Subject: Welding gantry for built-up beams

We supply workshops that make welded H, I and T beams. We need a rail-travelling submerged arc gantry with a cantilever arm to each side, so that one operator can weld two beams at once. We expect to sell about 30 a year.

The beams lie at 45 degrees on two rows of stands. They are up to 20 m long, with flanges 200 to 1000 mm wide. The aisle between the rows is 1.8 m clear. The seam may lie 1.25 to 1.75 m from the aisle's centre and 0.3 to 1.2 m above the floor. Tacked beams are never straight: allow for a seam that wanders 40 mm each way sideways and 30 mm up or down.

Each head must take wire of 3 to 5 mm and 1000 A without a pause. Welding speed is 250 to 750 mm/min, and the return run 3 m/min. Wire comes in 100 kg coils of 570 mm bore. We want 130 kg of flux aboard, fed and recovered while welding. A person of 100 kg must be able to go up to the coils and flux. Where they stand, the edges must be guarded to at least 1.0 m.

The halls are dry, but full of flux dust and scale. The crane hook passes at 6 m and lifts 6 t, and it must be able to set the complete machine on its track. Supply is 380 V three-phase, with 9 kW for everything except the welding sources.

A steel fabrication shop will build the machines. It has no foundry, and no mill that takes a long beam.

The designer's answer:

## What the aisle and the beams ask

A 1000 mm flange at 45° reaches 354 mm to each side of its seam (500 × 0.707). With the seam 1.25 m out, that leaves 0.9 m from the centre line, so everything low down must stay inside the aisle. The V between web and flange opens upward, so the head comes down vertically.

With a person, flux and two coils aboard, I carry about 450 kg on a 4.8 t machine, or 51.5 kN on four wheels.

| Choice | Options | Decision |
|---|---|---|
| Frame | Portal outside both rows; two separate columns; one T-frame in the aisle | T-frame. A portal spans well over 4.2 m (2 × (1.75 + 0.354)), and beams must be craned over its rails. Two columns double the travel drives |
| Seam following | Sensor with powered slides; guide rollers in the fillet | Rollers. They need no optics in flux dust |
| Straight ways | Milled pads; ground bars on resin | Bars on resin. No mill here takes beam or arm |
| Lift | Screw; rack and pinion | Rack. A screw for 1320 mm of stroke would be long and hard to cover |

## A narrow carriage under a wide top

The carriage is 1620 mm wide over its corner guards, on a 1400 mm gauge and a 2140 mm wheelbase. Four posts of 120 × 120 × 10 carry a 3900 mm crossbeam and, behind it, a platform for sources, flux and wire. Knee braces shorten the overhang.

- **Sideways tipping:** the weight gives 4.8 t × 9.81 × 0.7 m = 33 kN m about a rail. One saddle out with the other in, unequal source positions and a person at the edge give about 6 kN m.
- **Posts along the track:** 4 kN of drive force shared by four posts gives 1 kN × 2.07 m / 2 = 1.04 kN m each. That is 7 MPa and 0.4 mm of sway, so no braces are needed that way.
- **Crossbeam, 250 × 350 × 10:** a saddle with arm and head weighs about 4.1 kN (estimate). At 1.06 m beyond the post it causes under 4 MPa, even without the brace. Strength does not set the depth. It keeps the saddle's upper and lower face rollers 393 mm apart, so each carries about 1.1 kN (4.1 × 207 / 393 / 2).
- **Source bearers, 40 × 40 × 3:** both skids of each 370 kg source stand between joists, 75 to 185 mm clear of the nearest one, where 4 mm floor sheet alone would have to carry them. Two tubes therefore run from joist to joist under each skid. Each crossing takes 907 N (370 × 9.81 / 4). In the middle of the longest tube, 680 mm, that gives 32 MPa and 0.3 mm of sag.

The plain wheels are 250 mm in diameter. Four side rollers run along the left rail only, so an error in gauge cannot jam the machine.

## Straight guides on sawn tube

Each guide bar is ground to 21.5 × 69.5 mm and lies on 3.5 mm of resin, set parallel by a jig. The resin takes up the tube's bow and twist. Roller blocks hold each bar on both faces and one edge. The face rollers have eccentric studs to take up wear.

The arm is a 120 × 120 × 10 tube. Fully lowered, its foot hangs 1565 mm below the lower rollers. A 200 N side pull from hoses bends that length 0.14 mm (FL³/3EI).

## Letting the head find the seam

Two rollers per head run in the fillet and carry the head's weight. The head floats 100 mm on two rods with sealed ball units, and swings 3.9° each way on a pin 861 mm above the root. That gives 58 mm each way at the seam. A weight in a slot balances the cranked legs. A switch stops lowering and traverse at 75 mm of float.

The torch tilts 45° each way on a cross slide with 50 mm each way. The slide returns the wire to the root only up to about 12° of tilt (226 × tan 12° = 48 mm).

## Drives

| Axis | Needs | Available |
|---|---|---|
| Travel | About 1 kN (2% of 51.5 kN) | About 3 kN of grip at two wheels. Each gearbox could give 300 × 3 / 0.125 = 7.2 kN, so the wheels slip first |
| Saddle | About 0.4 kN of friction | 2.4 kN; the gearbox's 85 N m allows 2.8 kN at 0.030 m. A stall against a stop gives up to 5 kN, or 150 N m, so the limit switches must act first. For a failed switch, a torque limiter or a gearbox good for 150 N m has to be added |
| Lift | 3 kN × 0.036 m = 108 N m | 300 N m gearbox; the inverter caps the force at 6 kN, 216 N m |

Travel is 240:1 with a 3:1 gear pair. A 1400 rpm motor gives 1.5 m/min at 50 Hz and 3 m/min at 100 Hz. The lift's worm and brake hold the arm without power.

## Flux, wire and current

Flux falls from a hopper on the arm. A nozzle 400 mm behind the arc sucks it back through a sieve into a 58 litre vessel, and a rotary valve and blown air return it to the hopper. At 1 litre a metre the weld uses 0.75 l/min at most; the valve passes 1.5.

Two 240 mm² leads per pole carry 1000 A at 2.1 A/mm². The torch's pair runs with the hoses through a cable chain and down inside the arm. Separate returns go to the work, so no current crosses a wheel bearing. The live feeder stands on laminate, and from the reel stand on the wire runs in an insulating liner.

## Pieces for thirty machines a year

At this volume, stock sections, laser-cut plate and drilling jigs beat any dedicated tooling.

| Pieces | Material | Process and what it asks |
|---|---|---|
| Frame, posts, beams, arms | S235 | Sawn box tube, jig drilled, welded; square ends, except on the mitred braces |
| Decks, brackets, tracker legs | S235 | Laser cut; flat outlines |
| Saddle plate | S235, 20 mm | Plasma cut, then drilled and tapped |
| Guide bars | C45 | Bright flat, drilled, ground all round |
| Racks | C45 | Square bar, drilled and toothed |
| Roller blocks | C45 | Sawn and milled in two directions |
| Wheels, axles, pinions | 42CrMo4 | Turned; pinions hobbed and hardened, bearing and bore seats ground |
| Hoppers, panel, cabinet | DC01, 2 mm | Laser cut and folded; thicker S235 where loaded |
| Torch tube, lug, tip | Copper | Sawn or turned |
| Insulators | Phenolic laminate | Sawn, milled or turned, then drilled and tapped |

Gear motors, feeders, sources, blowers, rotary valves, cross slides, bearings, cable chains, switchgear and the ladder gate are bought.

## Building and keeping it running

1. Lay the rails. Weld the carriage, bore its wheel cheeks in line, fit the wheels and the two steps, and set it on the track.
2. Bolt on the posts, then the welded platform.
3. Bed the guides, fit the racks and run on the saddles.
4. Lower each arm into its rollers; fit lift drive and lower stop before the crane lets go.
5. Hang trackers and torches; fit feeders, hoppers, platform units, cables and guardrails.

The sieve lid opens with four hand knobs. The dust filter lifts out once the blower's four screws are off.

## Check against the brief

| Target | Verdict |
|---|---|
| 1.8 m aisle | Met: 1.62 m over the corner guards; the widest parts, the buffer feet, measure 1.72 m |
| 20 m beams | Met for welding: 20.35 m between limit switches. The nozzle trails the arc by 400 mm but the rear guide roller by only 306 mm, and the run must end before that roller drops off the beam. At least 94 mm of flux is therefore left on every beam, to be brushed up by hand. Full recovery stays missed until a run-off piece carries the roller 94 mm further and the limit flags lose 50 mm |
| Flanges 200 to 1000 mm | Partly met. The web must exceed half the flange by about 80 mm to let the legs in, and by about 200 mm for flanges over about 300 mm, where the opposite flange reaches the cross slide's hand wheel, 138 mm outboard of the seam (138 × 1.414 = 195 mm). Question to the buyer: how shallow is the web at each flange width? |
| Seam 1.25 to 1.75 m out | Met: 1.17 to 1.86 m between limit switches |
| Seam 0.3 to 1.2 m high | Met: 0.13 to 1.40 m between limit switches, with the float in mid-travel |
| Wander 40 mm sideways, 30 mm in height | Met in travel: 58 mm each way sideways, and 40 mm in height with the swing at its end; tracking to be tested |
| 250 to 750 mm/min, 3 m/min return | Range met; steadiness near 8 Hz without an encoder to be tested |
| 1000 A, wire 3 to 5 mm | Met in amperes by source and leads, in wire by the feeder's rolls. Running without a pause isn't shown: the source must be ordered for 1000 A at 100% duty; heating to be tested |
| Coils of 570 mm bore, 100 kg | Met: the reel pins span 562 mm, and the coil bends its 30 mm spindle to 52 MPa (981 N × 140 mm / 2651 mm³) |
| 130 kg of flux | Met: about 150 kg (2 × 58 l × 1.3 kg/l); suction and return while welding to be tested |
| Person of 100 kg aloft | Met in strength: a joist takes under 4 MPa (981 N × 1.4 m / 4 = 0.34 kN m). Missed on the ladder up from the deck: it has 345 mm between stiles and rungs 322 mm apart, against ISO 14122-4's 400 mm at least and 300 mm at most. Ladder and gap must be widened and the rungs respaced. The deck is 0.6 m above the floor, too high for one stride, so each end has a step 0.3 m up: one below the ladder, and one at the gap between the front guardrails, where the operator gets up to the panel. Floor sag to be tested |
| Edge guarded to 1.0 m | Missed at the front, which is open above the crossbeam. Sides and rear reach 1.16 m. The ladder needs a gap of 335 mm in the rear, 2.9 m up, so a self-closing gate shuts it; it laps the far post and opens inward only. The deck below is railed only at its front corners. The front needs a rail as high as the sides, its line past reels, saddle drives and cable chains to be worked out. The deck's open edges need rails and gates too, clear of the heads when drawn in |
| 6 m hook height | Met: 5.12 m to the beacon, arm raised |
| 6 t lift | Met in weight: 4.8 t without track. Missed in slinging: there are no lifting eyes, so slinging under the two beams is to be tested. Four eyes welded to those beams must take its place; their strength, and their spots round the centre of gravity, have to be worked out |
| 380 V, 9 kW | Met: the motors' 11 A draw at most 7.2 kW (√3 × 380 V × 11 A), feeders and 24 V supply about 0.7 kW |
| One operator, two beams | Met in layout: a head and source to each side, one panel between them; minding both to be tested |
| Flux dust and scale | Partly met: wheel bearings, cam followers and float units are sealed. Racks, travel gears and guide bars lie open and still need covers or wipers |
| 30 a year, no foundry or long mill | Met without foundry or long mill: no made piece is cast, and beams and arms are only sawn, drilled, tapped and welded. Not shown for 30 a year: shop hours, and who grinds the 2.2 m guide bars and bores the welded carriage, have to be settled |

Weak spot: welding in the other direction means moving the flux pipe and suction nozzle by hand, which I accept.

## Not yet fit to climb or to lift

The model that follows has no front rail on the platform, no rails and gates along the deck's open edges, and no lifting eyes. Its release waits for these, for a wider ladder, for the saddle drives' overload protection, for the dust covers, and for the buyer's answer on webs, which may change the tracker legs and cross slides.

design.py (build123d, millimetres) builds the pieces and their assembly, and ends with product, the parts list, where each made piece names the folder of its shop programs. Its other words: bodies: what moves as one, the first standing still; joins: how the copies of a body hold; joints: a tree, each at 0 in the pose drawn; stops: copies that meet at the end of a range; loops: pins that close a linkage; couples: gears, screws, belts and cables; cables: drawn only; order: each copy with the way it comes from, and how far; show: about six seconds of the product at work; stands: false if it is held, hung or bolted down; mounted: what a wall, door or bench holds; carries: the load of its use; yearly: how many are made in a year; spec: the ratings, loads, sizes and flows of such a product; drives: what moves each axis; tools: tool points with their payload. Part 1 of 6:

FILE: design.py
"""Rail-travelling T-frame submerged arc welder with two cantilever arms.

x runs along the crossbeam, y along the rails, z up; y = 0 is the crossbeam's face.
On a saddle or an arm, u is the distance outboard of the arm's middle.
"""
from collections import defaultdict, namedtuple
from contextlib import contextmanager
from math import acos, asin, cos, degrees, hypot, pi, radians, sin, tan

from build123d import *


X, Y, Z = Vector(1, 0, 0), Vector(0, 1, 0), Vector(0, 0, 1)
BOTH = (-1, 1)
ON_BASE = (Align.CENTER, Align.CENTER, Align.MIN)

# ---------------------------------------------------------------- standards and stock
CLEAR = {6: 6.6, 8: 9, 10: 11, 12: 13.5, 16: 17.5}  # ISO 273 medium
PITCH = {5: 0.8, 6: 1, 8: 1.25, 10: 1.5, 12: 1.75, 16: 2}
SOCKET_HEAD = {6: (10, 5), 8: (13, 6), 10: (16, 8), 12: (18, 10)}  # ISO 4762: head, key
HEXAGON = {6: (10, 4, 5.2), 8: (13, 5.3, 6.8), 10: (16, 6.4, 8.4), 12: (18, 7.5, 10.8), 16: (24, 10, 14.8), 20: (30, 12.5, 18)}  # flats, head, nut
KEYS = {20: (6, 6, 3.5), 25: (8, 7, 4), 30: (8, 7, 4), 45: (14, 9, 5.5), 65: (18, 11, 7)}  # DIN 6885: width, height, depth in the shaft
COUNTERBORE, COUNTERSINK = (18, 11), 22.4  # for M10 screws to ISO 4762 and ISO 10642
PRESSURE_ANGLE, BACKLASH = 20, 0.15
PLAY = 0.05  # between a roller and its ground way, as set by its eccentric stud or by shifting its block
WAY_D, HOSE_D, LEAD_D, LINER_D = 84, 32, 27, 14  # a cable way before its grommet; hose of 25 bore; welding cable of 240 mm2; the wire's insulating liner
GASKET_T, GASKET_SET = 3, 2  # foam, free and squeezed

Bore = namedtuple("Bore", "at way d depth kind pitch")
Gear = namedtuple("Gear", "module teeth width bore hub hub_length")
Rack = namedtuple("Rack", "module side length screws screw back")
Side = namedtuple("Side", "name s x drop links source")


def hole(at, way, d, depth, kind="drilled"):
    """kind: drilled (through), sunk (through, countersunk), flat (flat-bottomed), pocket (blind), reamed (through) or seat (reamed, blind)."""
    return Bore(tuple(at), tuple(way), d, depth, kind, None)


def tap(at, way, d, depth, pitch=None, blind=False):
    return Bore(tuple(at), tuple(way), d, depth, "blind tap" if blind else "tap", pitch or PITCH[d])


def box_tube(w, h, wall):
    return {"type": "box", "w": w, "h": h, "wall": wall, "r": 1.5 * wall}


def pipe(d, wall):
    return {"type": "tube", "d": d, "wall": wall}


def flat_bar(w, h):
    return {"type": "rect", "w": w, "h": h}


def round_bar(d):
    return {"type": "round", "d": d}


def spaced(count, pitch):
    return [(k - (count - 1) / 2) * pitch for k in range(count)]


def corners(a, b):
    return [(i * a, j * b) for i in BOTH for j in BOTH]


def on_circle(radius, count, start=0):
    return [(radius * cos(radians(start + k * 360 / count)), radius * sin(radians(start + k * 360 / count))) for k in range(count)]


# ---------------------------------------------------------------- track
GAUGE = 1400
RAIL_H, RAIL_HEAD, RAIL_HEAD_H, RAIL_FOOT, RAIL_WEB = 94, 51, 26, 94, 11  # light rail, 22 kg/m
RAIL_L, RAIL_LENGTHS, TRACK_FROM = 8000, 3, -3000  # 24 m of track for beams of 20 m
TRACK_TO = TRACK_FROM + RAIL_L * RAIL_LENGTHS
CLIP_FROM, CLIP_PITCH, CLIPS = -2870, 2000, 12  # every third pair of clips, and no fishplates
BUFFER_BASE, BUFFER_ANCHORS = (320, 200, 12), corners(80, 75)
BUFFER_POST, BUFFER_POST_L, BUFFER_OUT = box_tube(100, 100, 12), 410, 110
BUFFER_D, BUFFER_L, BUFFER_Z = 75, 50, 380
BUFFER_POST_HOLES = [tap((0, BUFFER_POST["h"] / 2, BUFFER_Z - BUFFER_BASE[2]), -Y, 12, BUFFER_POST["wall"])]
FLAG, FLAG_L, FLAG_X = box_tube(50, 40, 3), 600, 130  # trips the travel's limit switch

# ---------------------------------------------------------------- carriage
FRONT, REAR, FRAME_TOP, DECK_T, DECK_W = -950, 1920, 600, 6, 1600
DECK = FRAME_TOP + DECK_T
GUARD_W, GUARD_H, GUARD_T, GUARD_CUT = 190, 372, 12, (45, 55)
FRAME_FROM, FRAME_TO = FRONT + GUARD_T, REAR - GUARD_T
FRAME_L = FRAME_TO - FRAME_FROM
SIDE_BEAM = box_tube(250, 200, 10)
FRAME_MID, FRAME_BOTTOM = FRAME_TOP - SIDE_BEAM["w"] / 2, FRAME_TOP - SIDE_BEAM["w"]
MEMBER, MEMBER_L, MEMBER_Y = box_tube(100, 250, 8), GAUGE - SIDE_BEAM["h"], (-20, 1220)
END_MEMBER_Y = (FRAME_FROM + MEMBER["w"] / 2, FRAME_TO - MEMBER["w"] / 2)
COVER_W, COVER_H, COVER_T, COVER_SCREW_X, COVER_SCREW_Z = 1240, 366, 4, 530, (280, 420)
TAB, TAB_FROM, TAB_L = flat_bar(50, GUARD_T - COVER_T), 255, 320
TAB_HOLES = [tap((0, TAB["h"] / 2, z - TAB_FROM), -Y, 6, TAB["h"]) for z in COVER_SCREW_Z]
DECK_SPANS = list(zip((FRONT + COVER_T, *MEMBER_Y), (*MEMBER_Y, REAR - COVER_T)))
DECK_WAY = (380, 1400, WAY_D)  # x, y, d: for the travel motors' cables

# Wheel sets
WHEEL_D, WHEEL_W, WHEEL_BORE, WHEEL_BEVEL, WHEEL_Y = 250, 70, 65, 3, (-600, 1540)
AXLE_Z = RAIL_H + WHEEL_D / 2
BEARING_BORE, BEARING_D, BEARING_W = 60, 110, 34  # sealed spherical roller bearing BS2-2212
COLLAR_D, COLLAR_W = 74, 10
CHEEK_IN = WHEEL_W / 2 + COLLAR_W
JOURNAL_END = CHEEK_IN + BEARING_W
CHEEK, CHEEK_H, CHEEK_BORE = flat_bar(210, 20), 225, 130
HOUSING_D, HOUSING_L, HOUSING_SCREWS = 180, 47, on_circle(78, 4, 45)
SEAL_BORE, SEAL_D, SEAL_W = 50, 72, 8
CHEEK_HOLES = [tap((x, CHEEK["h"] / 2, z), -Y, 10, CHEEK["h"]) for x, z in HOUSING_SCREWS]
HOUSING_OUTSIDE = [(CHEEK_BORE - 0.06, 0, CHEEK["h"]), (HOUSING_D, CHEEK["h"], BEARING_W), (CHEEK_BORE, BEARING_W, HOUSING_L)]
END_PLAY = 0.5  # behind each outer ring; both slide in their seats, and only the turning rings and the wheel are pressed
HOUSING_INSIDE = [(BEARING_D + 0.02, 0, BEARING_W + END_PLAY), (98, BEARING_W + END_PLAY, HOUSING_L - SEAL_W), (SEAL_D, HOUSING_L - SEAL_W, HOUSING_L)]
HOUSING_HOLES = [hole((x, y, BEARING_W), -Z, CLEAR[10], BEARING_W - CHEEK["h"]) for x, y in HOUSING_SCREWS]
TRAVEL_GEAR, TRAVEL_PINION, GEAR_SEAT = Gear(4, 60, 40, 45, 0, 0), Gear(4, 20, 44, 30, 56, 16), 100
GEAR_END = GEAR_SEAT + TRAVEL_GEAR.width
AXLE_STEPS = [(BEARING_BORE + 0.02, -JOURNAL_END, 1 - WHEEL_W / 2), (WHEEL_BORE + 0.04, 1 - WHEEL_W / 2, WHEEL_W / 2),
              (COLLAR_D, WHEEL_W / 2, CHEEK_IN), (BEARING_BORE + 0.02, CHEEK_IN, JOURNAL_END)]
DRIVE_AXLE_STEPS = [*AXLE_STEPS, (SEAL_BORE, JOURNAL_END, GEAR_SEAT), (TRAVEL_GEAR.bore - 0.04, GEAR_SEAT, GEAR_END + 8)]
CLIP_GROOVE = (42.5, GEAR_END, GEAR_END + 1.85)  # DIN 471, 45 x 1.75
WHEEL_KEY, GEAR_KEY = (WHEEL_BORE, 0, 56), (TRAVEL_GEAR.bore, GEAR_SEAT + TRAVEL_GEAR.width / 2, 32)  # shaft, middle, length
WHEEL_OUTSIDE, WHEEL_INSIDE = [(WHEEL_D, -WHEEL_W / 2, WHEEL_W / 2)], [(WHEEL_BORE, -WHEEL_W / 2, WHEEL_W / 2)]
SPACER_OUTSIDE, SPACER_INSIDE = [(COLLAR_D, 0, COLLAR_W)], [(BEARING_BORE + 0.2, 0, COLLAR_W)]
PINION_Y = WHEEL_Y[1] - TRAVEL_GEAR.module * (TRAVEL_GEAR.teeth + TRAVEL_PINION.teeth) / 2
MOTOR_PLATE_W, MOTOR_PLATE_T, MOTOR_PLATE_BELOW, MOTOR_PLATE_X = 2 * (PINION_Y - MEMBER_Y[1]) - MEMBER["w"], 12, 105, 488
TRAVEL_SPIGOT, TRAVEL_SCREWS, TRAVEL_SHOULDER, TRAVEL_MOTOR_D = 130, on_circle(165 / 2, 4, 45), 54, 124  # flange FF165 to IEC 60072
MOTOR_PLATE_HOLES = [tap((x, y, MOTOR_PLATE_T / 2), -Z, 10, MOTOR_PLATE_T) for x, y in TRAVEL_SCREWS]

# Side rollers on the left rail
SIDE_ROLLER = (52, 24, 20, 41)  # cam follower KR52: diameter, width, stud, its length
ROLLER_FOOT, ROLLER_FOOT_X, ROLLER_FOOT_Z, ROLLER_FOOT_IN = flat_bar(90, 20), (-95, 155), 112, 55
RAIL_PLAY = 1  # a side; the rail's head is rolled to 0.8 either way
SIDE_ROLLER_X, SIDE_ROLLER_Y = RAIL_HEAD / 2 + SIDE_ROLLER[0] / 2 + RAIL_PLAY, -15
SWITCH_D, SWITCH_L, SWITCH_NUT, SENSING_GAP = 18, 70, (24, 4), 4  # inductive limit switch M18 x 1, which senses to 8
ROLLER_FOOT_HOLES = [*(hole((i * SIDE_ROLLER_X, SIDE_ROLLER_Y, ROLLER_FOOT["h"] / 2), -Z, SIDE_ROLLER[2], ROLLER_FOOT["h"], "reamed") for i in BOTH),
                     tap((FLAG_X, SIDE_ROLLER_Y, ROLLER_FOOT["h"] / 2), -Z, SWITCH_D, ROLLER_FOOT["h"], 1)]
ROLLER_HANGER, ROLLER_HANGER_L = flat_bar(120, 15), FRAME_BOTTOM - ROLLER_FOOT_Z - ROLLER_FOOT["h"] / 2

# Guardrails and ladder
RAIL_TUBE, RAIL_POST, HOOP_R = pipe(26, 3), box_tube(30, 30, 4), 60
FOOT, FOOT_SCREW = (96, 50, 10), 34
FOOT_TOP = DECK + FOOT[2]
CORNER_X, CORNER_Y, HOOP_SPAN, HOOP_TOP, MID_RAIL_Z = 760, END_MEMBER_Y[0], 345, 1776, 1183
HOOP_H, HOOP_W = HOOP_TOP - FOOT_TOP, HOOP_SPAN - RAIL_POST["w"] / 2
CORNER_POST_L, MID_RAIL_L = HOOP_H + 18, HOOP_W - RAIL_TUBE["d"] / 2
LADDER_X, LADDER_Y, LADDER_L, RUNG_FROM, RUNG_PITCH, RUNGS = (-365, 10), 1871, 2300, 330, 322, 7
RUNG_L = LADDER_X[1] - LADDER_X[0] - RAIL_POST["w"]
LUG, LUG_SCREW, LADDER_LUG_Z = (80, 50, 6), 22, 2830
SIDE_FOOT_Y = [y + i * FOOT_SCREW for y in (CORNER_Y, CORNER_Y + HOOP_SPAN) for i in BOTH]
FRONT_FOOT_X = [s * (CORNER_X - HOOP_SPAN) + i * FOOT_SCREW for s in BOTH for i in BOTH]
LADDER_FOOT_X = [x + i * FOOT_SCREW for x in LADDER_X for i in BOTH]
SIDE_BEAM_HOLES = [tap((i * (CORNER_X - GAUGE / 2), y - FRAME_FROM, SIDE_BEAM["w"] / 2), -Z, 8, SIDE_BEAM["wall"]) for y in SIDE_FOOT_Y for i in BOTH]
# A step at each end halves the climb to the deck; its screws pass through the end cover and a pad into the member
STEP, STEP_L, STEP_TOP, STEP_OUT, STEP_FOOT_Z, STEP_SIDE_T = box_tube(100, 40, 4), 700, 300, 110, 400, 10
STEP_SIDE = [(0, -25), (40, -145), (155, -145), (155, -100), (30, 25), (0, 25)]  # out and up from the middle of its foot
STEP_X = (STEP_L + STEP_SIDE_T) / 2
STEP_SCREW_X = [i * STEP_X + j * FOOT_SCREW for i, j in corners(1, 1)]
STEP_PAD_L, STEP_PAD_HOLES = 810, [hole((x, 0, TAB["h"] / 2), -Z, CLEAR[8], TAB["h"]) for x in STEP_SCREW_X]
FRONT_MEMBER_HOLES = [*(tap((x, 0, MEMBER["h"] / 2), -Z, 8, MEMBER["wall"]) for x in FRONT_FOOT_X),
                      *(tap((x, -MEMBER["w"] / 2, STEP_FOOT_Z - FRAME_MID), Y, 8, MEMBER["wall"]) for x in STEP_SCREW_X)]
REAR_MEMBER_HOLES = [*(tap((x, LADDER_Y - END_MEMBER_Y[1], MEMBER["h"] / 2), -Z, 8, MEMBER["wall"]) for x in LADDER_FOOT_X),
                     *(tap((x, MEMBER["w"] / 2, STEP_FOOT_Z - FRAME_MID), -Y, 8, MEMBER["wall"]) for x in STEP_SCREW_X)]

# ---------------------------------------------------------------- posts, crossbeam and platform
BEAM, BEAM_L, BEAM_BOTTOM, BEAM_CAP_T = box_tube(250, 350, 10), 3900, 2750, 6
BEAM_TOP, BEAM_Y, BEAM_Z = BEAM_BOTTOM + BEAM["h"], BEAM["w"] / 2, BEAM_BOTTOM + BEAM["h"] / 2
POST, POST_Y = box_tube(120, 120, 10), (BEAM_Y, 1750)
PAD, FLANGE, FLANGE_BOLTS = flat_bar(200, 25), flat_bar(200, 15), corners(80, 80)
POST_FROM, POST_TO = FRAME_TOP + PAD["h"] + FLANGE["h"], BEAM_BOTTOM - PAD["h"] - FLANGE["h"]
PAD_HOLES = [tap((x, y, PAD["h"] / 2), -Z, 16, PAD["h"]) for x, y in FLANGE_BOLTS]
FLANGE_HOLES = [hole((x, y, FLANGE["h"] / 2), -Z, d, FLANGE["h"]) for x, y, d in [(0, 0, 20), *((x, y, CLEAR[16]) for x, y in FLANGE_BOLTS)]]
GUSSET = (38, 70, 8)
BRACE, BRACE_ANGLE, BRACE_FROM = box_tube(80, 80, 5), 54.5, 2060
BRACE_L = (POST_TO - BRACE_FROM) / sin(radians(BRACE_ANGLE))
BRACE_X = GAUGE / 2 + POST["w"] / 2 + BRACE_L * cos(radians(BRACE_ANGLE))
BRACE_PAD, BRACE_FLANGE, BRACE_PAD_L, BRACE_BOLT = flat_bar(160, 25), flat_bar(160, 15), 140, 62
BRACE_PAD_HOLES = [tap((0, i * BRACE_BOLT, PAD["h"] / 2), -Z, 12, PAD["h"]) for i in BOTH]
BRACE_FLANGE_HOLES = [hole((0, i * BRACE_BOLT, FLANGE["h"] / 2), -Z, CLEAR[12], FLANGE["h"]) for i in BOTH]
REAR_BEAM, JOIST, JOIST_X = box_tube(200, 160, 6), box_tube(160, 80, 5), (-1910, -1150, -575, 0, 575, 1150, 1910)  # joists
PLATFORM_REAR, JOIST_TOP, FLOOR_T = POST_Y[1] + REAR_BEAM["w"] / 2, BEAM_BOTTOM + JOIST["w"], 4
JOIST_L, FLOOR, FLOOR_SPLIT = PLATFORM_REAR - REAR_BEAM["w"] - BEAM["w"], JOIST_TOP + FLOOR_T, JOIST_X[-2]
BEARER, BEARER_Y = box_tube(40, 40, 3), 230  # two cross under each skid of a welding source, from joist to joist
SHORT_BEARER_L, LONG_BEARER_L = (b - a - JOIST["h"] for a, b in zip(JOIST_X[4:], JOIST_X[5:]))
FLOOR_WAY = (400, 330, WAY_D)  # x, y, d: cable way
LADDER_SCREW_X = (LADDER_X[0] - 2 * LUG_SCREW, LADDER_X[1] + 2 * LUG_SCREW)
REAR_BEAM_HOLES = [tap((x, REAR_BEAM["w"] / 2, 0), -Y, 6, REAR_BEAM["wall"]) for x in LADDER_SCREW_X]
FENCE_POST, FENCE_X, FENCE_MID_X, FENCE_Y, FENCE_Z = box_tube(40, 40, 5), JOIST_X[-1], 1000, (380, 1095, 1810), (3480, 4066)
FENCE_FOOT, FOOT_NOTCH, FLOOR_REAR = (60, 60, 10), 76, 1770
FENCE_POST_L, SIDE_RAIL_L = FENCE_Z[1] + 22 - JOIST_TOP - FENCE_FOOT[2], FENCE_Y[1] - FENCE_Y[0] - FENCE_POST["w"]
GATE_AXIS, GATE_H = 20, FENCE_Z[1] + 22 - FENCE_Z[0]  # the ladder gate's pin stands off the post's inner face; height from the lower rail to the post's top
SHORT_RAIL_L, LONG_RAIL_L = (FENCE_MID_X - abs(x) - FENCE_POST["w"] for x in LADDER_X)
OUTER_RAIL_L = FENCE_X - FENCE_MID_X - FENCE_POST["w"]
TOE_BOARD, TOE_Z = flat_bar(100, 4), FLOOR + 60
SIDE_BOARD_L = FENCE_Y[2] - FENCE_Y[0] + FENCE_POST["w"]
SHORT_BOARD_L, LONG_BOARD_L = (FENCE_X - abs(x) - TOE_BOARD["h"] for x in LADDER_X)

# ---------------------------------------------------------------- saddles
SIDES = (Side("left", -1, 1130, 0, 32, 1340), Side("right", 1, 1260, -65, 31, 1070))
GUIDE_STOCK, GUIDE_GRINDING, GUIDE_T = (70, 22), 0.5, 25  # the bars are ground all round; GUIDE_T is bar and bed together
GUIDE_W, BAR_T = (size - GUIDE_GRINDING for size in GUIDE_STOCK)
# A jig holds each pair of bars parallel and in one plane, and a bed of resin takes up the tube's twist and bow, as no mill here takes beam or arm
BED_T, BED_W = GUIDE_T - BAR_T, 34
GUIDE_SCREW, GUIDE_HOLE = 52 - GUIDE_W / 2, 12  # the screws lie off the bar's middle, away from the rollers, in holes to ISO 273 coarse
BEAM_GUIDE, BEAM_GUIDE_L, BEAM_GUIDE_SCREWS, GUIDE_PROUD = flat_bar(BAR_T, GUIDE_W), 1100, spaced(6, 200), 30
BEAM_GUIDE_X, GUIDE_EDGE = (BEAM_L - BEAM_GUIDE_L) / 2, BEAM["h"] / 2 + GUIDE_PROUD
BEAM_GUIDE_HOLES = [hole((x, -BAR_T / 2, -GUIDE_SCREW), Y, GUIDE_HOLE, BAR_T) for x in BEAM_GUIDE_SCREWS]
GUIDE_SCREW_Z = GUIDE_EDGE - GUIDE_W / 2 - GUIDE_SCREW
GAP = 45  # between a saddle plate and its guide bars
SADDLE_W, SADDLE_FROM, SADDLE_TO, SADDLE_T = 440, 2510, 3480, 20
SADDLE_BACK = -GUIDE_T - GAP
SADDLE_FRONT = SADDLE_BACK - SADDLE_T
ROLLER = (35, 18, 16, 32.5)  # cam follower KR35: diameter, width, stud, its length
BLOCK_L, BLOCK_T, BLOCK_BASE, BLOCK_H, BLOCK_TOWER, BLOCK_SCREW = 170, 32, GAP + 2, 110, 50, 68
BLOCK_OFF = ROLLER[0] / 2 + PLAY  # from the bar's edge to the block's middle
FACE_ROLLER_Z = (GAP - BLOCK_OFF, GAP + BAR_T + BLOCK_OFF)  # set on the bench to an offcut of the ground bar; taken up later by the socket in the stud's end
NUT_POCKET = (36, 16)
BLOCK_FACE_HOLES = [hole((-BLOCK_TOWER / 2, BLOCK_T / 2, z), -Y, d, depth, kind) for z in FACE_ROLLER_Z
                    for d, depth, kind in ((ROLLER[2], BLOCK_T, "reamed"), (*NUT_POCKET, "flat"))]
BLOCK_TOP_HOLES = [*(hole((i * BLOCK_SCREW, 0, BLOCK_BASE), -Z, CLEAR[12], BLOCK_BASE) for i in BOTH),
                   tap((BLOCK_TOWER / 2, 0, BLOCK_BASE), -Z, ROLLER[2], BLOCK_BASE, 1.5), hole((BLOCK_TOWER / 2, 0, BLOCK_BASE), -Z, ROLLER[2], 16, "flat")]
BLOCK_LOCK_Z = BLOCK_BASE - 8  # a set screw locks the edge roller's stud
BLOCK_LOCK_HOLES = [tap((BLOCK_TOWER / 2, BLOCK_T / 2, BLOCK_LOCK_Z), -Y, 6, (BLOCK_T - ROLLER[2]) / 2 + 1)]
BEAM_BLOCK_U, ARM_BLOCK_Z, ARM_GUIDE_EDGE = 135, (2620, 3385), 90
# Traverse drive behind the plate
TRAVERSE_PINION, TRAVERSE_RACK = Gear(3, 20, 28, 20, 42, 16), Rack(3, 30, 860, spaced(4, 260), 8, 17)
TRAVERSE_U, TRAVERSE_Y, TRAVERSE_RACK_X, TRAVERSE_SCREWS = 75, 80, 1470, corners(52, 52)
TRAVERSE_RACK_Y = TRAVERSE_Y + TRAVERSE_PINION.module * TRAVERSE_PINION.teeth / 2
SHELF_W, SHELF_TO, SHELF_T, SHELF_TOP, SHELF_HOLE = 150, 150, 12, 3190, 72
TRAVERSE_SHOULDER = SHELF_TOP - BEAM_TOP - 3 - TRAVERSE_PINION.width - TRAVERSE_PINION.hub_length
SHELF_HOLES = [tap((x, y, SHELF_T / 2), -Z, 8, SHELF_T) for x, y in TRAVERSE_SCREWS]
BEAM_STOP, BEAM_STOP_L, BEAM_STOP_Y, BEAM_STOP_SCREW = flat_bar(35, 60), 88, 90, 16  # stalls the traverse drive
SADDLE_RANGE, STOP, LIFT_STOP_L = (1030, 1755), pipe(30, 8.5), 30
STOP_PIN, STOP_PIN_HOLES = round_bar(STOP["d"]), [tap((0, 0, 0), Z, 12, LIFT_STOP_L)]  # the arm's two stops meet it; the heads of the guide bar's screws pass it
BEAM_STOP_X = (SADDLE_RANGE[0] - BEAM_STOP["w"] / 2, SADDLE_RANGE[1] + SHELF_W + BEAM_STOP["w"] / 2)
BEAM_STOP_HOLES = [hole((0, i * BEAM_STOP_SCREW, BEAM_STOP_L), -Z, CLEAR[12], BEAM_STOP_L) for i in BOTH]
# Lift drive; its pinion and rack lie behind the arm
LIFT_PINION, LIFT_RACK, LIFT_RACK_U = Gear(4, 18, 38, 30, 56, 18), Rack(4, 40, 1480, spaced(4, 460), 10, 23), -61
LIFT_U, LIFT_Z, LIFT_SHOULDER, LIFT_HOLE = LIFT_RACK_U - LIFT_PINION.module * LIFT_PINION.teeth / 2, 3255, 7, 86
WORM_BOX, WORM_OFFSET, LIFT_MOTOR_FROM = (205, 172, 112), 75, 295  # worm gearbox of size 75
LIFT_SCREWS = [(x, i * 70) for x in (-70, 105) for i in BOTH]  # from its output, toward the worm and up
ARM_SCREW_U, LIFT_STOP_Z = ARM_GUIDE_EDGE - GUIDE_W / 2 - GUIDE_SCREW, 2995
LIFT_SWITCHES, SADDLE_SWITCHES = [(ARM_SCREW_U, LIFT_STOP_Z + i * 45) for i in BOTH], [(i * 205, 3102) for i in BOTH]
JUNCTION, JUNCTION_AT, JUNCTION_SCREW = (90, 110, 50), (150, 3380), 65
SADDLE_TAPS = [*((u + i * BLOCK_SCREW, BEAM_Z + j * (GUIDE_EDGE + BLOCK_OFF), 12, None) for u in (-BEAM_BLOCK_U, BEAM_BLOCK_U) for i, j in corners(1, 1)),
               *((j * (ARM_GUIDE_EDGE + BLOCK_OFF), z + i * BLOCK_SCREW, 12, None) for z in ARM_BLOCK_Z for i, j in corners(1, 1)),
               *((LIFT_U - x, LIFT_Z + z, 10, None) for x, z in LIFT_SCREWS),
               *((JUNCTION_AT[0], JUNCTION_AT[1] + i * JUNCTION_SCREW, 6, None) for i in BOTH),
               *((u, z, SWITCH_D, 1) for u, z in LIFT_SWITCHES + SADDLE_SWITCHES)]
SADDLE_HOLES = [*(tap((u, z - SADDLE_FROM, SADDLE_T / 2), -Z, d, SADDLE_T, pitch) for u, z, d, pitch in SADDLE_TAPS),
                hole((ARM_SCREW_U, LIFT_STOP_Z - SADDLE_FROM, SADDLE_T / 2), -Z, CLEAR[12], SADDLE_T)]

# ---------------------------------------------------------------- cable chains
LINK_PITCH, LINK_H, LINK_W, LINK_SIDE, LINK_PIN, LINK_BAR, LINK_SWING = 67, 64, 180, 10, 20, (24, 6), 35
CHAIN_Y, CHAIN_R, CHAIN_FROM, CHAIN_END_U, CHAIN_TAB, CHAIN_SCREW = 248, 165, 1630, 170, 85, 55
TRAY, TRAY_FROM, TRAY_L = box_tube(180, 30, 6), 1500, 444
CHAIN_Z = BEAM_TOP + TRAY["h"] + LINK_H / 2
TRAY_HOLES = [tap((CHAIN_FROM - CHAIN_TAB - TRAY_FROM, i * CHAIN_SCREW, TRAY["h"] / 2), -Z, 6, TRAY["wall"]) for i in BOTH]

# ---------------------------------------------------------------- arms, in the heights of the left one
ARM, ARM_FROM, ARM_TOP, ARM_CAP_T = box_tube(120, 120, 10), 1565, 4100, 10
ARM_L, ARM_BACK = ARM_TOP - ARM_CAP_T - ARM_FROM, SADDLE_FRONT - GAP - GUIDE_T
ARM_Y, ARM_FRONT = ARM_BACK - ARM["h"] / 2, ARM_BACK - ARM["h"]
ARM_GUIDE, ARM_GUIDE_L, ARM_GUIDE_Z, ARM_GUIDE_SCREWS = flat_bar(GUIDE_W, BAR_T), 2200, 2845, spaced(10, 230)
LIFT_RACK_Z, DOG_Z = ARM_GUIDE_Z + 230, 690
RACK_POCKETS = [hole((x, -LIFT_RACK.back, -LIFT_RACK.side / 2), Z, *COUNTERBORE, "pocket") for x in spaced(6, 230)]  # over the heads of the guide bar's screws
ARM_GUIDE_HOLES = [*(hole((-GUIDE_SCREW, BAR_T / 2, z), -Y, GUIDE_HOLE, BAR_T) for z in ARM_GUIDE_SCREWS),
                   *(tap((-GUIDE_SCREW, BAR_T / 2, z), -Y, 10, BAR_T) for z in spaced(5, 460)),
                   *(tap((-GUIDE_SCREW, BAR_T / 2, i * DOG_Z), -Y, 12, BAR_T) for i in BOTH)]
LIFT_RANGE = (LIFT_STOP_Z + STOP["d"] - ARM_GUIDE_Z - DOG_Z, LIFT_STOP_Z - STOP["d"] - ARM_GUIDE_Z + DOG_Z)
ARM_CAP = [(-60, -60), (60, -60), (60, 60), (130, 370), (130, 560), (45, 560), (45, 370), (-60, 60)]
BEACON_Y, NAME_PLATE, NAME_PLATE_Z = 10, (96, 200, 1), 3705
ARM_CAP_HOLES = [tap((0, BEACON_Y, ARM_CAP_T / 2), -Z, 16, ARM_CAP_T),
                 *(tap((CHAIN_END_U - CHAIN_TAB, CHAIN_Y - ARM_Y + i * CHAIN_SCREW, ARM_CAP_T / 2), -Z, 6, ARM_CAP_T) for i in BOTH)]
ARM_INLET_Z, ARM_OUTLET_Z, INLET_D, OUTLET_D = 4040, 3170, 88, HOSE_D + 8  # cable ways in the back and the front, whose grommet seals on the flux hose
STATION, STATION_Z, STATION_SCREW = (68, 68, 54), 1640, 44  # emergency stop behind the arm's foot

# Wire feeder and flux hopper
FEEDER_Z, WIRE_U, FEEDER_U, INSULATOR, INSULATOR_L = 2780, 14, 30, flat_bar(180, 30), 290
FEEDER_SCREWS, INSULATOR_SCREWS, ROLL_BOX_D = corners(60, 125), corners(25, 60), 85
WASHER, WASHER_SEAT = (10.5, 20, 2), (22, 17)
FEEDER_BACK, ROLL_D, ROLL_AT, WIRE_Y = ARM_FRONT - INSULATOR["h"], 50, (27, -20), -100
WIRE_GUIDES, WIRE_GUIDE_L, COUPLING_THREAD = (-160, 60, 280), 30, 16  # the lowest and the highest take the liners' couplings
WIRE_PORTS = (WIRE_GUIDES[0], WIRE_GUIDES[-1] + WIRE_GUIDE_L)
INSULATOR_HOLES = [*(tap((x, -INSULATOR["h"] / 2, z), Y, 10, INSULATOR["h"]) for x, z in FEEDER_SCREWS),
                   *(hole((x - WIRE_U - FEEDER_U, -INSULATOR["h"] / 2, z), Y, d, depth, kind)
                     for d, depth, kind in ((CLEAR[10], INSULATOR["h"], "drilled"), (*WASHER_SEAT, "flat")) for x, z in INSULATOR_SCREWS)]
SHEET_T = 2
HOPPER_U, HOPPER_Z, HOPPER_W, HOPPER_H, HOPPER_TAPER, HOPPER_FLOOR, HOPPER_D, HOPPER_BACK_T = 35, 2000, 180, 425, 125, 76, 186, 4
HOPPER_LINE = [(-(HOPPER_W - SHEET_T) / 2, HOPPER_H), (-(HOPPER_W - SHEET_T) / 2, HOPPER_TAPER), (-HOPPER_FLOOR / 2, SHEET_T + 0.4)]  # one side
HOPPER_OUTLET, HOPPER_INLET_Z, HOPPER_SCREWS = 160, 360, (-20, 450)
LINER_TUBE, LINER_TUBE_OUT = pipe(20, 2), 7  # takes the wire's liner straight down through the hopper
LINER_TUBE_L, LINER_TUBE_AT = HOPPER_H + SHEET_T + 2 * LINER_TUBE_OUT, (WIRE_U - HOPPER_U, INSULATOR["h"] - WIRE_Y - HOPPER_BACK_T)  # from the middle of the back
VENT_D, VENT_L, VENT_AT = 80, 140, (37, 90)  # filler in the roof, with the filter for the conveying air
LEVEL_Z, LEVEL_BOSS, LEVEL_BOSS_L, LEVEL_IN = 260, round_bar(36), 12, 8  # the level switch keeps 7 litres in the hopper
LEVEL_BOSS_HOLES = [tap((0, 0, LEVEL_BOSS_L), -Z, SWITCH_D, LEVEL_BOSS_L, 1)]
G1, G1_PITCH, FLUX_BORE, NIPPLE_L, VALVE_L, VALVE_THREAD, VALVE_BALL = 33.25, 2.309, 25, 45, 74, 16, 40  # G1 pipe thread
TAIL_D, TAIL_L, HOSE_END_L = 25, 60, 30

# ---------------------------------------------------------------- seam trackers
ROD, ROD_X, ROD_OUT, ROD_SEAT, FLOAT_TRAVEL = round_bar(20), 30, 32, 16, 100
END_BLOCK, SLIDE_W, FLOAT_SCREW_X = flat_bar(50, 30), 110, 11
BALL_UNIT, BALL_UNIT_AXIS, BALL_UNIT_SCREWS = (54, 41, 50), 21, corners(20, 20)  # sealed linear ball bearing unit SC20UU: width, height, length
SLIDER_FROM, SLIDER_L, HANGER_LAND = 1610, 220, 8  # over the four units; the hanger stands on above them
BALL_UNITS = [(i * ROD_X, z) for z in (BALL_UNIT[2] / 2, SLIDER_L - BALL_UNIT[2] / 2) for i in BOTH]
END_BLOCK_Z = (SLIDER_FROM - END_BLOCK["h"] / 2, SLIDER_FROM + SLIDER_L + FLOAT_TRAVEL + END_BLOCK["h"] / 2)
ROD_L = SLIDER_L + FLOAT_TRAVEL + 2 * ROD_SEAT
ROD_SEATS = [hole((i * ROD_X, END_BLOCK["w"] / 2 - ROD_OUT, END_BLOCK["h"] / 2), -Z, ROD["d"], ROD_SEAT + 0.5, "seat") for i in BOTH]
END_BLOCK_HOLES = [hole((i * FLOAT_SCREW_X, -END_BLOCK["w"] / 2, 0), Y, d, depth, kind)
                   for d, depth, kind in ((CLEAR[10], END_BLOCK["w"], "drilled"), (*COUNTERBORE, "flat")) for i in BOTH]
ROD_SCREW_Z = (END_BLOCK["h"] - ROD_SEAT) / 2
ROD_SCREW_HOLES = [tap((i * ROD_X, -END_BLOCK["w"] / 2, ROD_SCREW_Z), Y, 8, END_BLOCK["w"] - ROD_OUT - ROD["d"] / 2 + 1) for i in BOTH]
HANGER_SCREWS = [(u + x, z + y) for u, z in BALL_UNITS for x, y in BALL_UNIT_SCREWS]
HANGER_W, HANGER_T, HANGER_BACK, SWING_Z, FORK_HALF = 2 * ROD_X + BALL_UNIT[0], 15, ARM_FRONT - ROD_OUT - BALL_UNIT_AXIS, 1425, 20
# The float's switch sees the hanger's edge with a quarter of the travel left, and stops lift and traverse
FLOAT_SWITCH_Y, FLOAT_SWITCH_Z = HANGER_BACK - HANGER_T / 2, SLIDER_FROM + SLIDER_L + HANGER_LAND + 0.75 * FLOAT_TRAVEL
SWITCH_LUG, SWITCH_LUG_L, SWITCH_LUG_NOSE = flat_bar(40, 12), 135, 20
SWITCH_LUG_HOLES = [tap((SWITCH_LUG["h"] / 2, 0, 0), -X, SWITCH_D, SWITCH_LUG["h"], 1)]
LEG_T, LEG_Y, TORCH_U = 12, (-444, 46), 113
LEG = [(-53, 41), (-53, -177), (58, -275), (58, -788), (168, -788), (168, -140), (53, -113), (53, 41)]  # about the swing pin
SWING_BUSH, SWING_BAR = (16, 22, 16, 28, 3), round_bar(45)  # bush: bore, outside, length, flange, its thickness
TIE, TIE_L, TIES = round_bar(25), LEG_Y[1] - LEG_Y[0] - LEG_T, ((0, -110), (142, -190))
SWING_BAR_L = TIE_L - 2 * SWING_BUSH[4] - 1
SWING_BAR_HOLES = [tap((0, i * SWING_BAR_L / 2, 0), Y * -i, 12, 21, blind=True) for i in BOTH]
SWING_RANGE = degrees(asin((FORK_HALF - TIE["d"] / 2) / -TIES[0][1]))
NOZZLE_Z, NOZZLE_FOOT, NOZZLE_SCREW = -500, (100, 40, 10), 38  # either leg takes the suction nozzle's arm
LEG_HOLES = [hole((0, 0, LEG_T / 2), -Z, SWING_BUSH[1], LEG_T, "reamed"), *(tap((TORCH_U + i * NOZZLE_SCREW, NOZZLE_Z, LEG_T / 2), -Z, 8, LEG_T) for i in BOTH)]
LEG_PLATE, LEG_PLATE_AT = (30, 70, 1), (148, -630)
# The torch tilts on a quadrant, and the quadrant rides on a cross slide, which brings the wire back to the root up to 12 degrees of tilt
QUADRANT_T, QUADRANT_FRONT, TILT_Z, SLOT_R, SLOT_W, TILT_RANGE = 10, -150, -635, 60, 10.4, 45
QUADRANT = [(-60, -30), (60, -30), (60, 90), (45, 110), (45, 188), (-45, 188), (-45, 110), (-60, 90)]  # about the tilt pin
QUADRANT_HOLES = [hole((0, 0, QUADRANT_T / 2), -Z, 12, QUADRANT_T, "reamed")]
CROSS_TRAVEL, CROSS_LEAD, CROSS_Z, CROSS_TABLE, CROSS_END, CROSS_SPINDLE = 50, 2, -485, (90, 70, 36), 10, 17
CROSS_SCREWS, TABLE_SCREWS, CROSS_HALF = corners(40, 24), corners(30, 27), CROSS_TABLE[0] / 2 + CROSS_TRAVEL + CROSS_END
CARRIER_T, CARRIER_FRONT = 10, QUADRANT_FRONT + QUADRANT_T + CROSS_TABLE[2]
CARRIER = [(-230, -75), (-230, -155), (-20, -155), (55, -250), (55, -525), (172, -525), (172, -165), (25, -75)]
WEIGHT, WEIGHT_L, WEIGHT_AT, WEIGHT_SLOT = round_bar(140), 235, (-140, -115), 65  # balances the cranked legs; slid inboard, also the leads and hoses
WEIGHT_HOLES = [tap((0, 0, 0), -Y, 16, 30, blind=True)]
GUIDE_ROLLER_D, GUIDE_ROLLER_W, GUIDE_ROLLER_RIM, GUIDE_ROLLER_WAIST, GUIDE_BUSH = 96, 66, 14, 56, (16, 18, 17, 24, 1)
GUIDE_ROLLER_OUTSIDE, GUIDE_ROLLER_INSIDE = [(GUIDE_ROLLER_D, -GUIDE_ROLLER_W / 2, GUIDE_ROLLER_W / 2)], [(GUIDE_BUSH[1], -GUIDE_ROLLER_W / 2, GUIDE_ROLLER_W / 2)]
GUIDE_ROLLER_GROOVE = (GUIDE_ROLLER_WAIST, GUIDE_ROLLER_RIM - GUIDE_ROLLER_W / 2, GUIDE_ROLLER_W / 2 - GUIDE_ROLLER_RIM)
GUIDE_ROLLER_BEVEL, GUIDE_ROLLER_Z, GUIDE_ROLLER_OUT, FORK_T, FORK_H, FORK_NOSE = 7, -787, 54, 12, 70, 18
ROOT_Z = GUIDE_ROLLER_Z - (GUIDE_ROLLER_D + GUIDE_ROLLER_W) / 2 + GUIDE_ROLLER_BEVEL  # of the fillet that the rollers run in
FORK_X = GUIDE_ROLLER_W / 2 + GUIDE_BUSH[4] + 0.15 + FORK_T / 2
ROLLER_PIN, ROLLER_PIN_L = round_bar(GUIDE_BUSH[0]), 92
FORK_HOLES = [hole((0, 0, FORK_T / 2), -Z, ROLLER_PIN["d"], FORK_T, "reamed")]
TAPPED_FORK_HOLES = [*FORK_HOLES, tap((FORK_NOSE, 0, 0), -X, 6, FORK_NOSE - ROLLER_PIN["d"] / 2 + 1)]
# The feed pipe stands in the holder ahead of the arc, and lays a bed that passes between the trailing roller's rims. The nozzle follows 400 behind
# the arc, where the slag is hard. To weld the other way, the pipe goes to the other holder and the nozzle's arm to the other leg
FLUX_PIPE, FLUX_PIPE_L, FEED_PIPE_Z, NOZZLE_PIPE_Z = pipe(TAIL_D, 1.5), 400, ROOT_Z + 36, ROOT_Z + 45
HOLDER, HOLDER_OUT, HOLDER_NOSE, HOLDER_Z = flat_bar(20, 50), (125, 40, 138), 24, -560  # front holder, rear holder, nozzle arm
FRONT_HOLDER_HOLES, REAR_HOLDER_HOLES, NOZZLE_ARM_HOLES = ([hole((0, out, HOLDER["w"] / 2), -Z, FLUX_PIPE["d"] + 0.25, HOLDER["w"]),
                                                            tap((0, out + HOLDER_NOSE, 0), -Y, 8, HOLDER_NOSE - FLUX_PIPE["d"] / 2 + 1)] for out in HOLDER_OUT)
FEED_PIPE_Y, NOZZLE_PIPE_Y = LEG_Y[0] + LEG_T / 2 + HOLDER_OUT[0], LEG_Y[1] + LEG_T / 2 + NOZZLE_FOOT[2] + HOLDER_OUT[2]
# Torch, about its tilt pin
TORCH, TORCH_BORE, TORCH_FROM, TORCH_L, TORCH_OUT, TORCH_TRIM = pipe(24, 7), 24.25, -140, 290, 50, 30
TORCH_Y = QUADRANT_FRONT - TORCH_OUT
CLAMP, CLAMP_FROM, CLAMP_L, CLAMP_KNOB_Z = flat_bar(50, 80), -30, 120, 30
CLAMP_HOLES = [hole((0, CLAMP["h"] / 2 - TORCH_OUT, CLAMP_L), -Z, TORCH_BORE, CLAMP_L),
               *(tap((0, CLAMP["h"] / 2, z - CLAMP_FROM), -Y, 10, 23, blind=True) for z in (0, SLOT_R)),
               tap((0, -CLAMP["h"] / 2, CLAMP_KNOB_Z - CLAMP_FROM), Y, 8, CLAMP["h"] - TORCH_OUT - TORCH["d"] / 2 + 1)]
TORCH_HOLES = [tap((0, 0, 0), Z, 12, 20, blind=True), tap((0, 0, TORCH_L), -Z, 12, 20, blind=True)]
TORCH_LUG, TORCH_LUG_L, TORCH_LUG_OUT, LEAD_U = flat_bar(30, 80), 72, 52, 20
TORCH_LUG_HOLES = [hole((0, TORCH_LUG_OUT, TORCH_LUG["w"] / 2), -Z, TORCH_BORE, TORCH_LUG["w"]), *(tap((i * LEAD_U, 0, 0), Y, 12, 24, blind=True) for i in BOTH)]
TIP_L, TIP_THREAD, WIRE_BORE = 58, 16, 5.2  # for wire of 5; tips for 3 and 4 differ in the bore
TIP_OUTSIDE, TIP_INSIDE = [(20, -TIP_L, 0), (12, 0, TIP_THREAD)], [(WIRE_BORE, -TIP_L, TIP_THREAD)]
TIP_GROOVE, TIP_NOSE, TIP_LEAD, TIP_FLATS = (9.4, 0, 4), 5, 1.2, (17, 12)  # flats: across, length
SLEEVE_L, SLEEVE_NOSE = 70, 6
SLEEVE_OUTSIDE, SLEEVE_INSIDE = [(46, 0, SLEEVE_L)], [(TORCH["d"] + 0.1, 0, SLEEVE_L)]
SLEEVE_HOLES = [tap((0, -SLEEVE_OUTSIDE[0][0] / 2, SLEEVE_L - 15), Y, 5, 12)]

# ---------------------------------------------------------------- on the platform
SOURCE, SOURCE_Y, SOURCE_BOLTS = (720, 570, 830), 735, corners(330, 308)
VESSEL_X, VESSEL_Y, VESSEL_D, VESSEL_FROM, VESSEL_H = 1390, 1380, 450, 3390, 450  # 58 litres under the sieve, 150 kg of flux in the two
CONE_TIP, CONE_RIM, VESSEL_INLET = 40, VESSEL_D / 2 - SHEET_T - 1.5, 165
CONE_INSIDE = [((G1 + 0.25) / 2, SHEET_T), (CONE_TIP, SHEET_T), (CONE_RIM, SHEET_T + CONE_RIM - CONE_TIP)]  # at 45 degrees, from the outlet up
CONE_Z = VESSEL_FROM + 6 - CONE_INSIDE[-1][1]
VESSEL_BASE, VESSEL_BOLTS, VESSEL_LEG, VESSEL_LEG_L = (600, 400, 8), on_circle(245, 3), box_tube(40, 40, 3), 680
LID_D, LID_T, RIM_T, LID_KNOBS, STUB_L = 530, 4, 10, on_circle(246, 4, 45), 70  # the lid comes off by hand, to empty the sieve and to pour in fresh flux
RIM_HOLES = [tap((x, y, RIM_T / 2), -Z, 10, RIM_T) for x, y in LID_KNOBS]
VESSEL_TOP, LID_Z = VESSEL_FROM + VESSEL_H, VESSEL_FROM + VESSEL_H + GASKET_SET
LEDGE, SIEVE, SIEVE_Z = (VESSEL_D - 2 * SHEET_T - 0.3, 400, 4), (440, 70, 3), VESSEL_FROM + 310  # sieve: across, high, slots
ROTARY_L, ROTOR_Z, ROTOR, ROTARY_MOTOR, TEE_DROP, TEE_L = 120, 62, (60, 50), (120, 130), 50, 150  # rotor: across, long; 0.1 litre a turn
TEE_Z = CONE_Z + SHEET_T - NIPPLE_L - VALVE_L - ROTARY_L - TEE_DROP + 3 * VALVE_THREAD
# Dust bin, with the filter in it and the blower on it
BIN, BIN_L, BIN_X, BIN_Y, BIN_BASE, BIN_BOLTS = box_tube(200, 200, 5), 340, 935, 1470, (290, 290, 6), corners(125, 125)
BIN_INLET_Z, BIN_PLUG_Z, FILTER_HOLE = 120, 56, 160
BIN_HOLES = [hole((0, BIN["h"] / 2, BIN_INLET_Z), -Y, FLUX_PIPE["d"] + 0.25, BIN["wall"]), hole((0, -BIN["h"] / 2, BIN_PLUG_Z), Y, WAY_D, BIN["wall"])]
BLOWER_D, BLOWER_SEAT_T, BLOWER_SCREWS, BLOWER_PORT = 250, 12, on_circle(112, 4, 45), (160, 50)  # its port: out, up
BLOWER_SEAT_HOLES = [tap((x, y, BLOWER_SEAT_T / 2), -Z, 8, BLOWER_SEAT_T) for x, y in BLOWER_SCREWS]
BLOWER_Z = FLOOR + BIN_BASE[2] + BIN_L + BLOWER_SEAT_T
REEL_Y, REEL_Z, REEL_BASE, REEL_BOLTS = 620, 3545, (320, 220, 10), corners(125, 80)
REEL_POST, REEL_POST_X, REEL_POST_L, REEL_TIE_Z = box_tube(40, 60, 4), 60, 760, 3320
REEL_POST_TOP, GUIDE_ARM_T, GUIDE_EYE = FLOOR + REEL_BASE[2] + REEL_POST_L, 12, (160, 460)  # holds the start of the wire's liner, behind the reel
GUIDE_ARM = [(-20, -30), (20, -30), (20, 440), (180, 440), (180, 480), (-20, 480)]  # from the middle of the post
GUIDE_ARM_HOLES = [tap((*GUIDE_EYE, GUIDE_ARM_T / 2), -Z, 25, GUIDE_ARM_T, 1.5)]
MAST_L, MAST_LEAN, MAST_EYE, EYELET = 720, 2.5, 692, (LINER_D + 0.5, 18, 32, 24, 3)
MAST_HOLES = [hole((0, RAIL_TUBE["d"] / 2, MAST_EYE), -Y, EYELET[1] + 0.25, RAIL_TUBE["d"])]
REEL_TIE_L = 2 * REEL_POST_X - REEL_POST["w"]
SPINDLE, SPINDLE_FROM, REEL_BUSH = round_bar(30), REEL_POST_X - REEL_POST["w"] / 2, (30, 38, 30, 46, 4)
REEL_POST_HOLES = [hole((REEL_POST["w"] / 2, 0, REEL_Z - FLOOR - REEL_BASE[2]), -X, SPINDLE["d"] + 0.25, REEL_POST["w"])]
SPIDER_R, SPIDER_T, SPIDER_ARM, SPIDER_HUB, SPIDER_ARMS, REEL_TURN = 430, 6, 36, 70, 4, 28
BOSS_D, BOSS_NECK, BOSS_L, BOSS_NECK_L, BOSS_BEVEL = 96, 70, 60, 26, 4
BOSS_OUTSIDE, BOSS_INSIDE = [(BOSS_NECK - 0.3, 0, BOSS_NECK_L), (BOSS_D, BOSS_NECK_L, BOSS_L)], [(REEL_BUSH[1], 0, BOSS_L)]
REEL_PIN, REEL_PIN_L, REEL_PIN_R, REEL_PIN_TAPER = round_bar(22), 220, 270, (4, 15)  # for coils of 570 bore, with 8 to spare and a lead-in
REEL_PIN_HOLES = [tap((0, 0, REEL_PIN_L), -Z, 8, 18, blind=True)]
REEL_FROM = REEL_POST_X + REEL_POST["w"] / 2 + REEL_BUSH[4] + 0.2
REEL_TO = REEL_FROM + 2 * BOSS_NECK_L + REEL_PIN_L
BRAKE_WASHER, BRAKE_SQUEEZE, REEL_WASHER = (31, 50, 10), 2.5, (17, 50, 3)  # the knob locks on the spindle's end
SPINDLE_L = REEL_TO + REEL_BUSH[4] + BRAKE_WASHER[2] - BRAKE_SQUEEZE - SPINDLE_FROM
SPINDLE_HOLES = [tap((0, 0, SPINDLE_L), -Z, 16, 42, blind=True)]
FLOOR_BOLTS = [*((side.source + x, SOURCE_Y + y) for side in SIDES for x, y in SOURCE_BOLTS), *((VESSEL_X + x, VESSEL_Y + y) for x, y in VESSEL_BOLTS),
               *((BIN_X + x, BIN_Y + y) for x, y in BIN_BOLTS), *((x, REEL_Y + y) for x, y in REEL_BOLTS if x > 0)]

# ---------------------------------------------------------------- controls
PANEL, PANEL_FRONT, PANEL_TOP = (564, 430, 140), -30, 2521
PANEL_Z, CONTROL_HOLE = PANEL_TOP - PANEL[1] / 2, 22.3  # IEC 60947-5-1, 22 mm
COLUMNS = (-240, -182, -124, -66, 66, 124, 182)
LAMPS, UPPER_BUTTONS, LOWER_BUTTONS = [(x, 176) for x in (*COLUMNS, 243)], [(x, 122) for x in COLUMNS], [(x, 52) for x in COLUMNS]
SPEED_KNOB, PANEL_STOP, DISPLAY_AT, DISPLAY_CUT = (0, 52), (243, 84), (0, 122), (76, 45)
PANEL_GLANDS, GLAND_HOLE = [(150, 70), (80, 70)], 25.3  # height and depth, in the right side
CONTROLS = [*LAMPS, *UPPER_BUTTONS, *LOWER_BUTTONS, SPEED_KNOB, PANEL_STOP]
STRIP, PANEL_END_T = flat_bar(20, 6), 8
PANEL_STRIP_L, PANEL_STRIP_X, PANEL_STRIP_SCREWS = PANEL[1] - 2 * PANEL_END_T, (PANEL[0] - STRIP["w"]) / 2 - SHEET_T, spaced(3, 190)
PANEL_SILL_L, PANEL_SILL_Z, PANEL_SILL_SCREWS = 2 * PANEL_STRIP_X - STRIP["w"], (PANEL_STRIP_L - STRIP["w"]) / 2, spaced(2, 180)
PANEL_STRIP_HOLES, PANEL_SILL_HOLES = ([tap((x, 0, STRIP["h"] / 2), -Z, 6, STRIP["h"]) for x in row] for row in (PANEL_STRIP_SCREWS, PANEL_SILL_SCREWS))
PANEL_SCREWS = [*((i * PANEL_STRIP_X, z) for i in BOTH for z in PANEL_STRIP_SCREWS), *((x, i * PANEL_SILL_Z) for i in BOTH for x in PANEL_SILL_SCREWS)]
STEM, STEM_Y, STEM_FLANGE, STEM_SCREWS = box_tube(100, 60, 4), 60, (180, 90, 10), corners(75, 28)
STEM_L = BEAM_BOTTOM - STEM_FLANGE[2] - PANEL_TOP
CONTROL_BOX, CONTROL_X, CONTROL_Z, CONTROL_SCREWS, CONTROL_PLATE = (270, 430, 157), 615, 2370, corners(100, 232), (250, 500, 8)
CONTROL_PLATE_HOLES = [tap((x, y, CONTROL_PLATE[2] / 2), -Z, 6, CONTROL_PLATE[2]) for x, y in CONTROL_SCREWS]
CABINET, CABINET_FRONT, CABINET_FROM, CABINET_END_T = (470, 250, 1005), 1570, 850, 5
CABINET_PAD, CABINET_PAD_L, CABINET_PAD_Z, CABINET_SCREW = flat_bar(60, 20), 90, (150, 855), 25
CABINET_X = GAUGE / 2 - POST["w"] / 2 - CABINET_PAD["h"] - CABINET[0] / 2
CABINET_LINE = [(i * (CABINET[0] - SHEET_T) / 2, y) for i, y in ((-1, CABINET[1]), (-1, SHEET_T / 2), (1, SHEET_T / 2), (1, CABINET[1]))]
CABINET_FIXINGS = ((-CABINET_SCREW, 10), (CABINET_SCREW, 10), (0, 8))  # two screws, and the frame's earth between them
CABINET_HOLES = [hole((CABINET[0] / 2, POST_Y[1] - CABINET_FRONT + y, z), -X, CLEAR[d], SHEET_T) for z in CABINET_PAD_Z for y, d in CABINET_FIXINGS if y or z == CABINET_PAD_Z[0]]

CABINET_PAD_HOLES = [tap((x, 0, CABINET_PAD["h"] / 2), -Z, d, CABINET_PAD["h"]) for x, d in CABINET_FIXINGS]
STRIP_L, STRIP_X, STRIP_SCREWS = CABINET[2] - 2 * CABINET_END_T, (CABINET[0] - STRIP["w"]) / 2 - SHEET_T, spaced(5, 240)
SILL_L, SILL_Z, SILL_SCREWS = 2 * STRIP_X - STRIP["w"], (STRIP_L - STRIP["w"]) / 2, spaced(2, 150)
STRIP_HOLES, SILL_HOLES = ([tap((x, 0, STRIP["h"] / 2), -Z, 6, STRIP["h"]) for x in row] for row in (STRIP_SCREWS, SILL_SCREWS))
CABINET_SCREWS = [*((i * STRIP_X, z) for i in BOTH for z in STRIP_SCREWS), *((x, i * SILL_Z) for i in BOTH for x in SILL_SCREWS)]
CABINET_GLANDS = [(x, y) for y in (-40, 50) for x in spaced(4, 90)]
# Inside the cabinet and the panel
CHASSIS, CHASSIS_SCREWS, PILLAR, PILLAR_L = (400, 900, 3), corners(180, 425), round_bar(16), 20
PILLAR_HOLES = [tap((0, 0, PILLAR_L), -Z, 6, PILLAR_L)]
DIN_L, DIN_Z, DIN_SCREW, PANEL_RAIL_Z = 390, (365, 180, 10, -165, -335), 185, -120  # top-hat rail 35 x 7.5, EN 60715
CABINET_EARTH, PANEL_EARTH = (CABINET_X, CABINET_FRONT + 200, CABINET_FROM + CABINET_END_T + PILLAR_L), (220, -60)  # studs of their own; the panel's from its rail
PANEL_BACK_EARTH, COVER_EARTH = (-200, -110), (150, -400)
SWITCHGEAR = {"Isolator": (54, 85, 75), "Main breaker": (54, 85, 70), "Breaker": (54, 85, 70), "Main contactor": (45, 80, 90), "Power supply": (63, 125, 113),
              "Circuit protector": (45, 90, 115), "Safety relay": (23, 100, 115), "Inverter": (72, 150, 135), "Inverter breaker": (45, 90, 80), "PLC": (175, 100, 81),
              "Reversing starter": (90, 170, 100), "Motor starter": (45, 170, 100), "Terminal row": (350, 55, 55)}
DIN_ROWS = (("Isolator", "Main breaker", "Breaker", "Main contactor", "Power supply", "Circuit protector", "Safety relay"), ("Inverter",) * 4,
            (*("Inverter breaker",) * 4, "PLC"), (*("Reversing starter",) * 2, *("Motor starter",) * 4), ("Terminal row",))
FAN_CUT, FAN_AT, AIR_OUTLET_AT = 125, (0, -290), (90, 370)  # cooling air goes in low through the cover, and out high
CLEAT_X, CLEAT_Y, CLEAT_SCREW, LINK_CABLE_D = spaced(3, 230), 170, 16, 12  # for the cable between the welder control boxes, under the beam
ISOLATOR_AT = (SWITCHGEAR["Isolator"][0] / 2 + 1 - sum(SWITCHGEAR[name][0] + 2 for name in DIN_ROWS[0]) / 2, DIN_Z[0])

BEAM_HOLES = [*(tap((s * (BEAM_GUIDE_X + x), -BEAM["w"] / 2, j * GUIDE_SCREW_Z), Y, 10, BEAM["wall"]) for s, j in corners(1, 1) for x in BEAM_GUIDE_SCREWS),
              *(tap((s * (TRAVERSE_RACK_X + x), TRAVERSE_RACK_Y + TRAVERSE_RACK.back - BEAM_Y, BEAM["h"] / 2), -Z, 8, BEAM["wall"]) for s in BOTH for x in TRAVERSE_RACK.screws),
              *(tap((s * x, BEAM_STOP_Y + i * BEAM_STOP_SCREW - BEAM_Y, BEAM["h"] / 2), -Z, 12, BEAM["wall"]) for s, i in corners(1, 1) for x in BEAM_STOP_X),
              *(tap((x, STEM_Y + y - BEAM_Y, -BEAM["h"] / 2), Z, 10, BEAM["wall"]) for x, y in STEM_SCREWS),
              *(tap((x, CLEAT_Y + CLEAT_SCREW - BEAM_Y, -BEAM["h"] / 2), Z, 6, BEAM["wall"]) for x in CLEAT_X)]
ARM_FRONT_TAPS = [*((x, FEEDER_Z + z, 10) for x, z in INSULATOR_SCREWS), *((0, HOPPER_Z + z, 8) for z in HOPPER_SCREWS),
                  *((i * FLOAT_SCREW_X, z, 10) for z in END_BLOCK_Z for i in BOTH)]
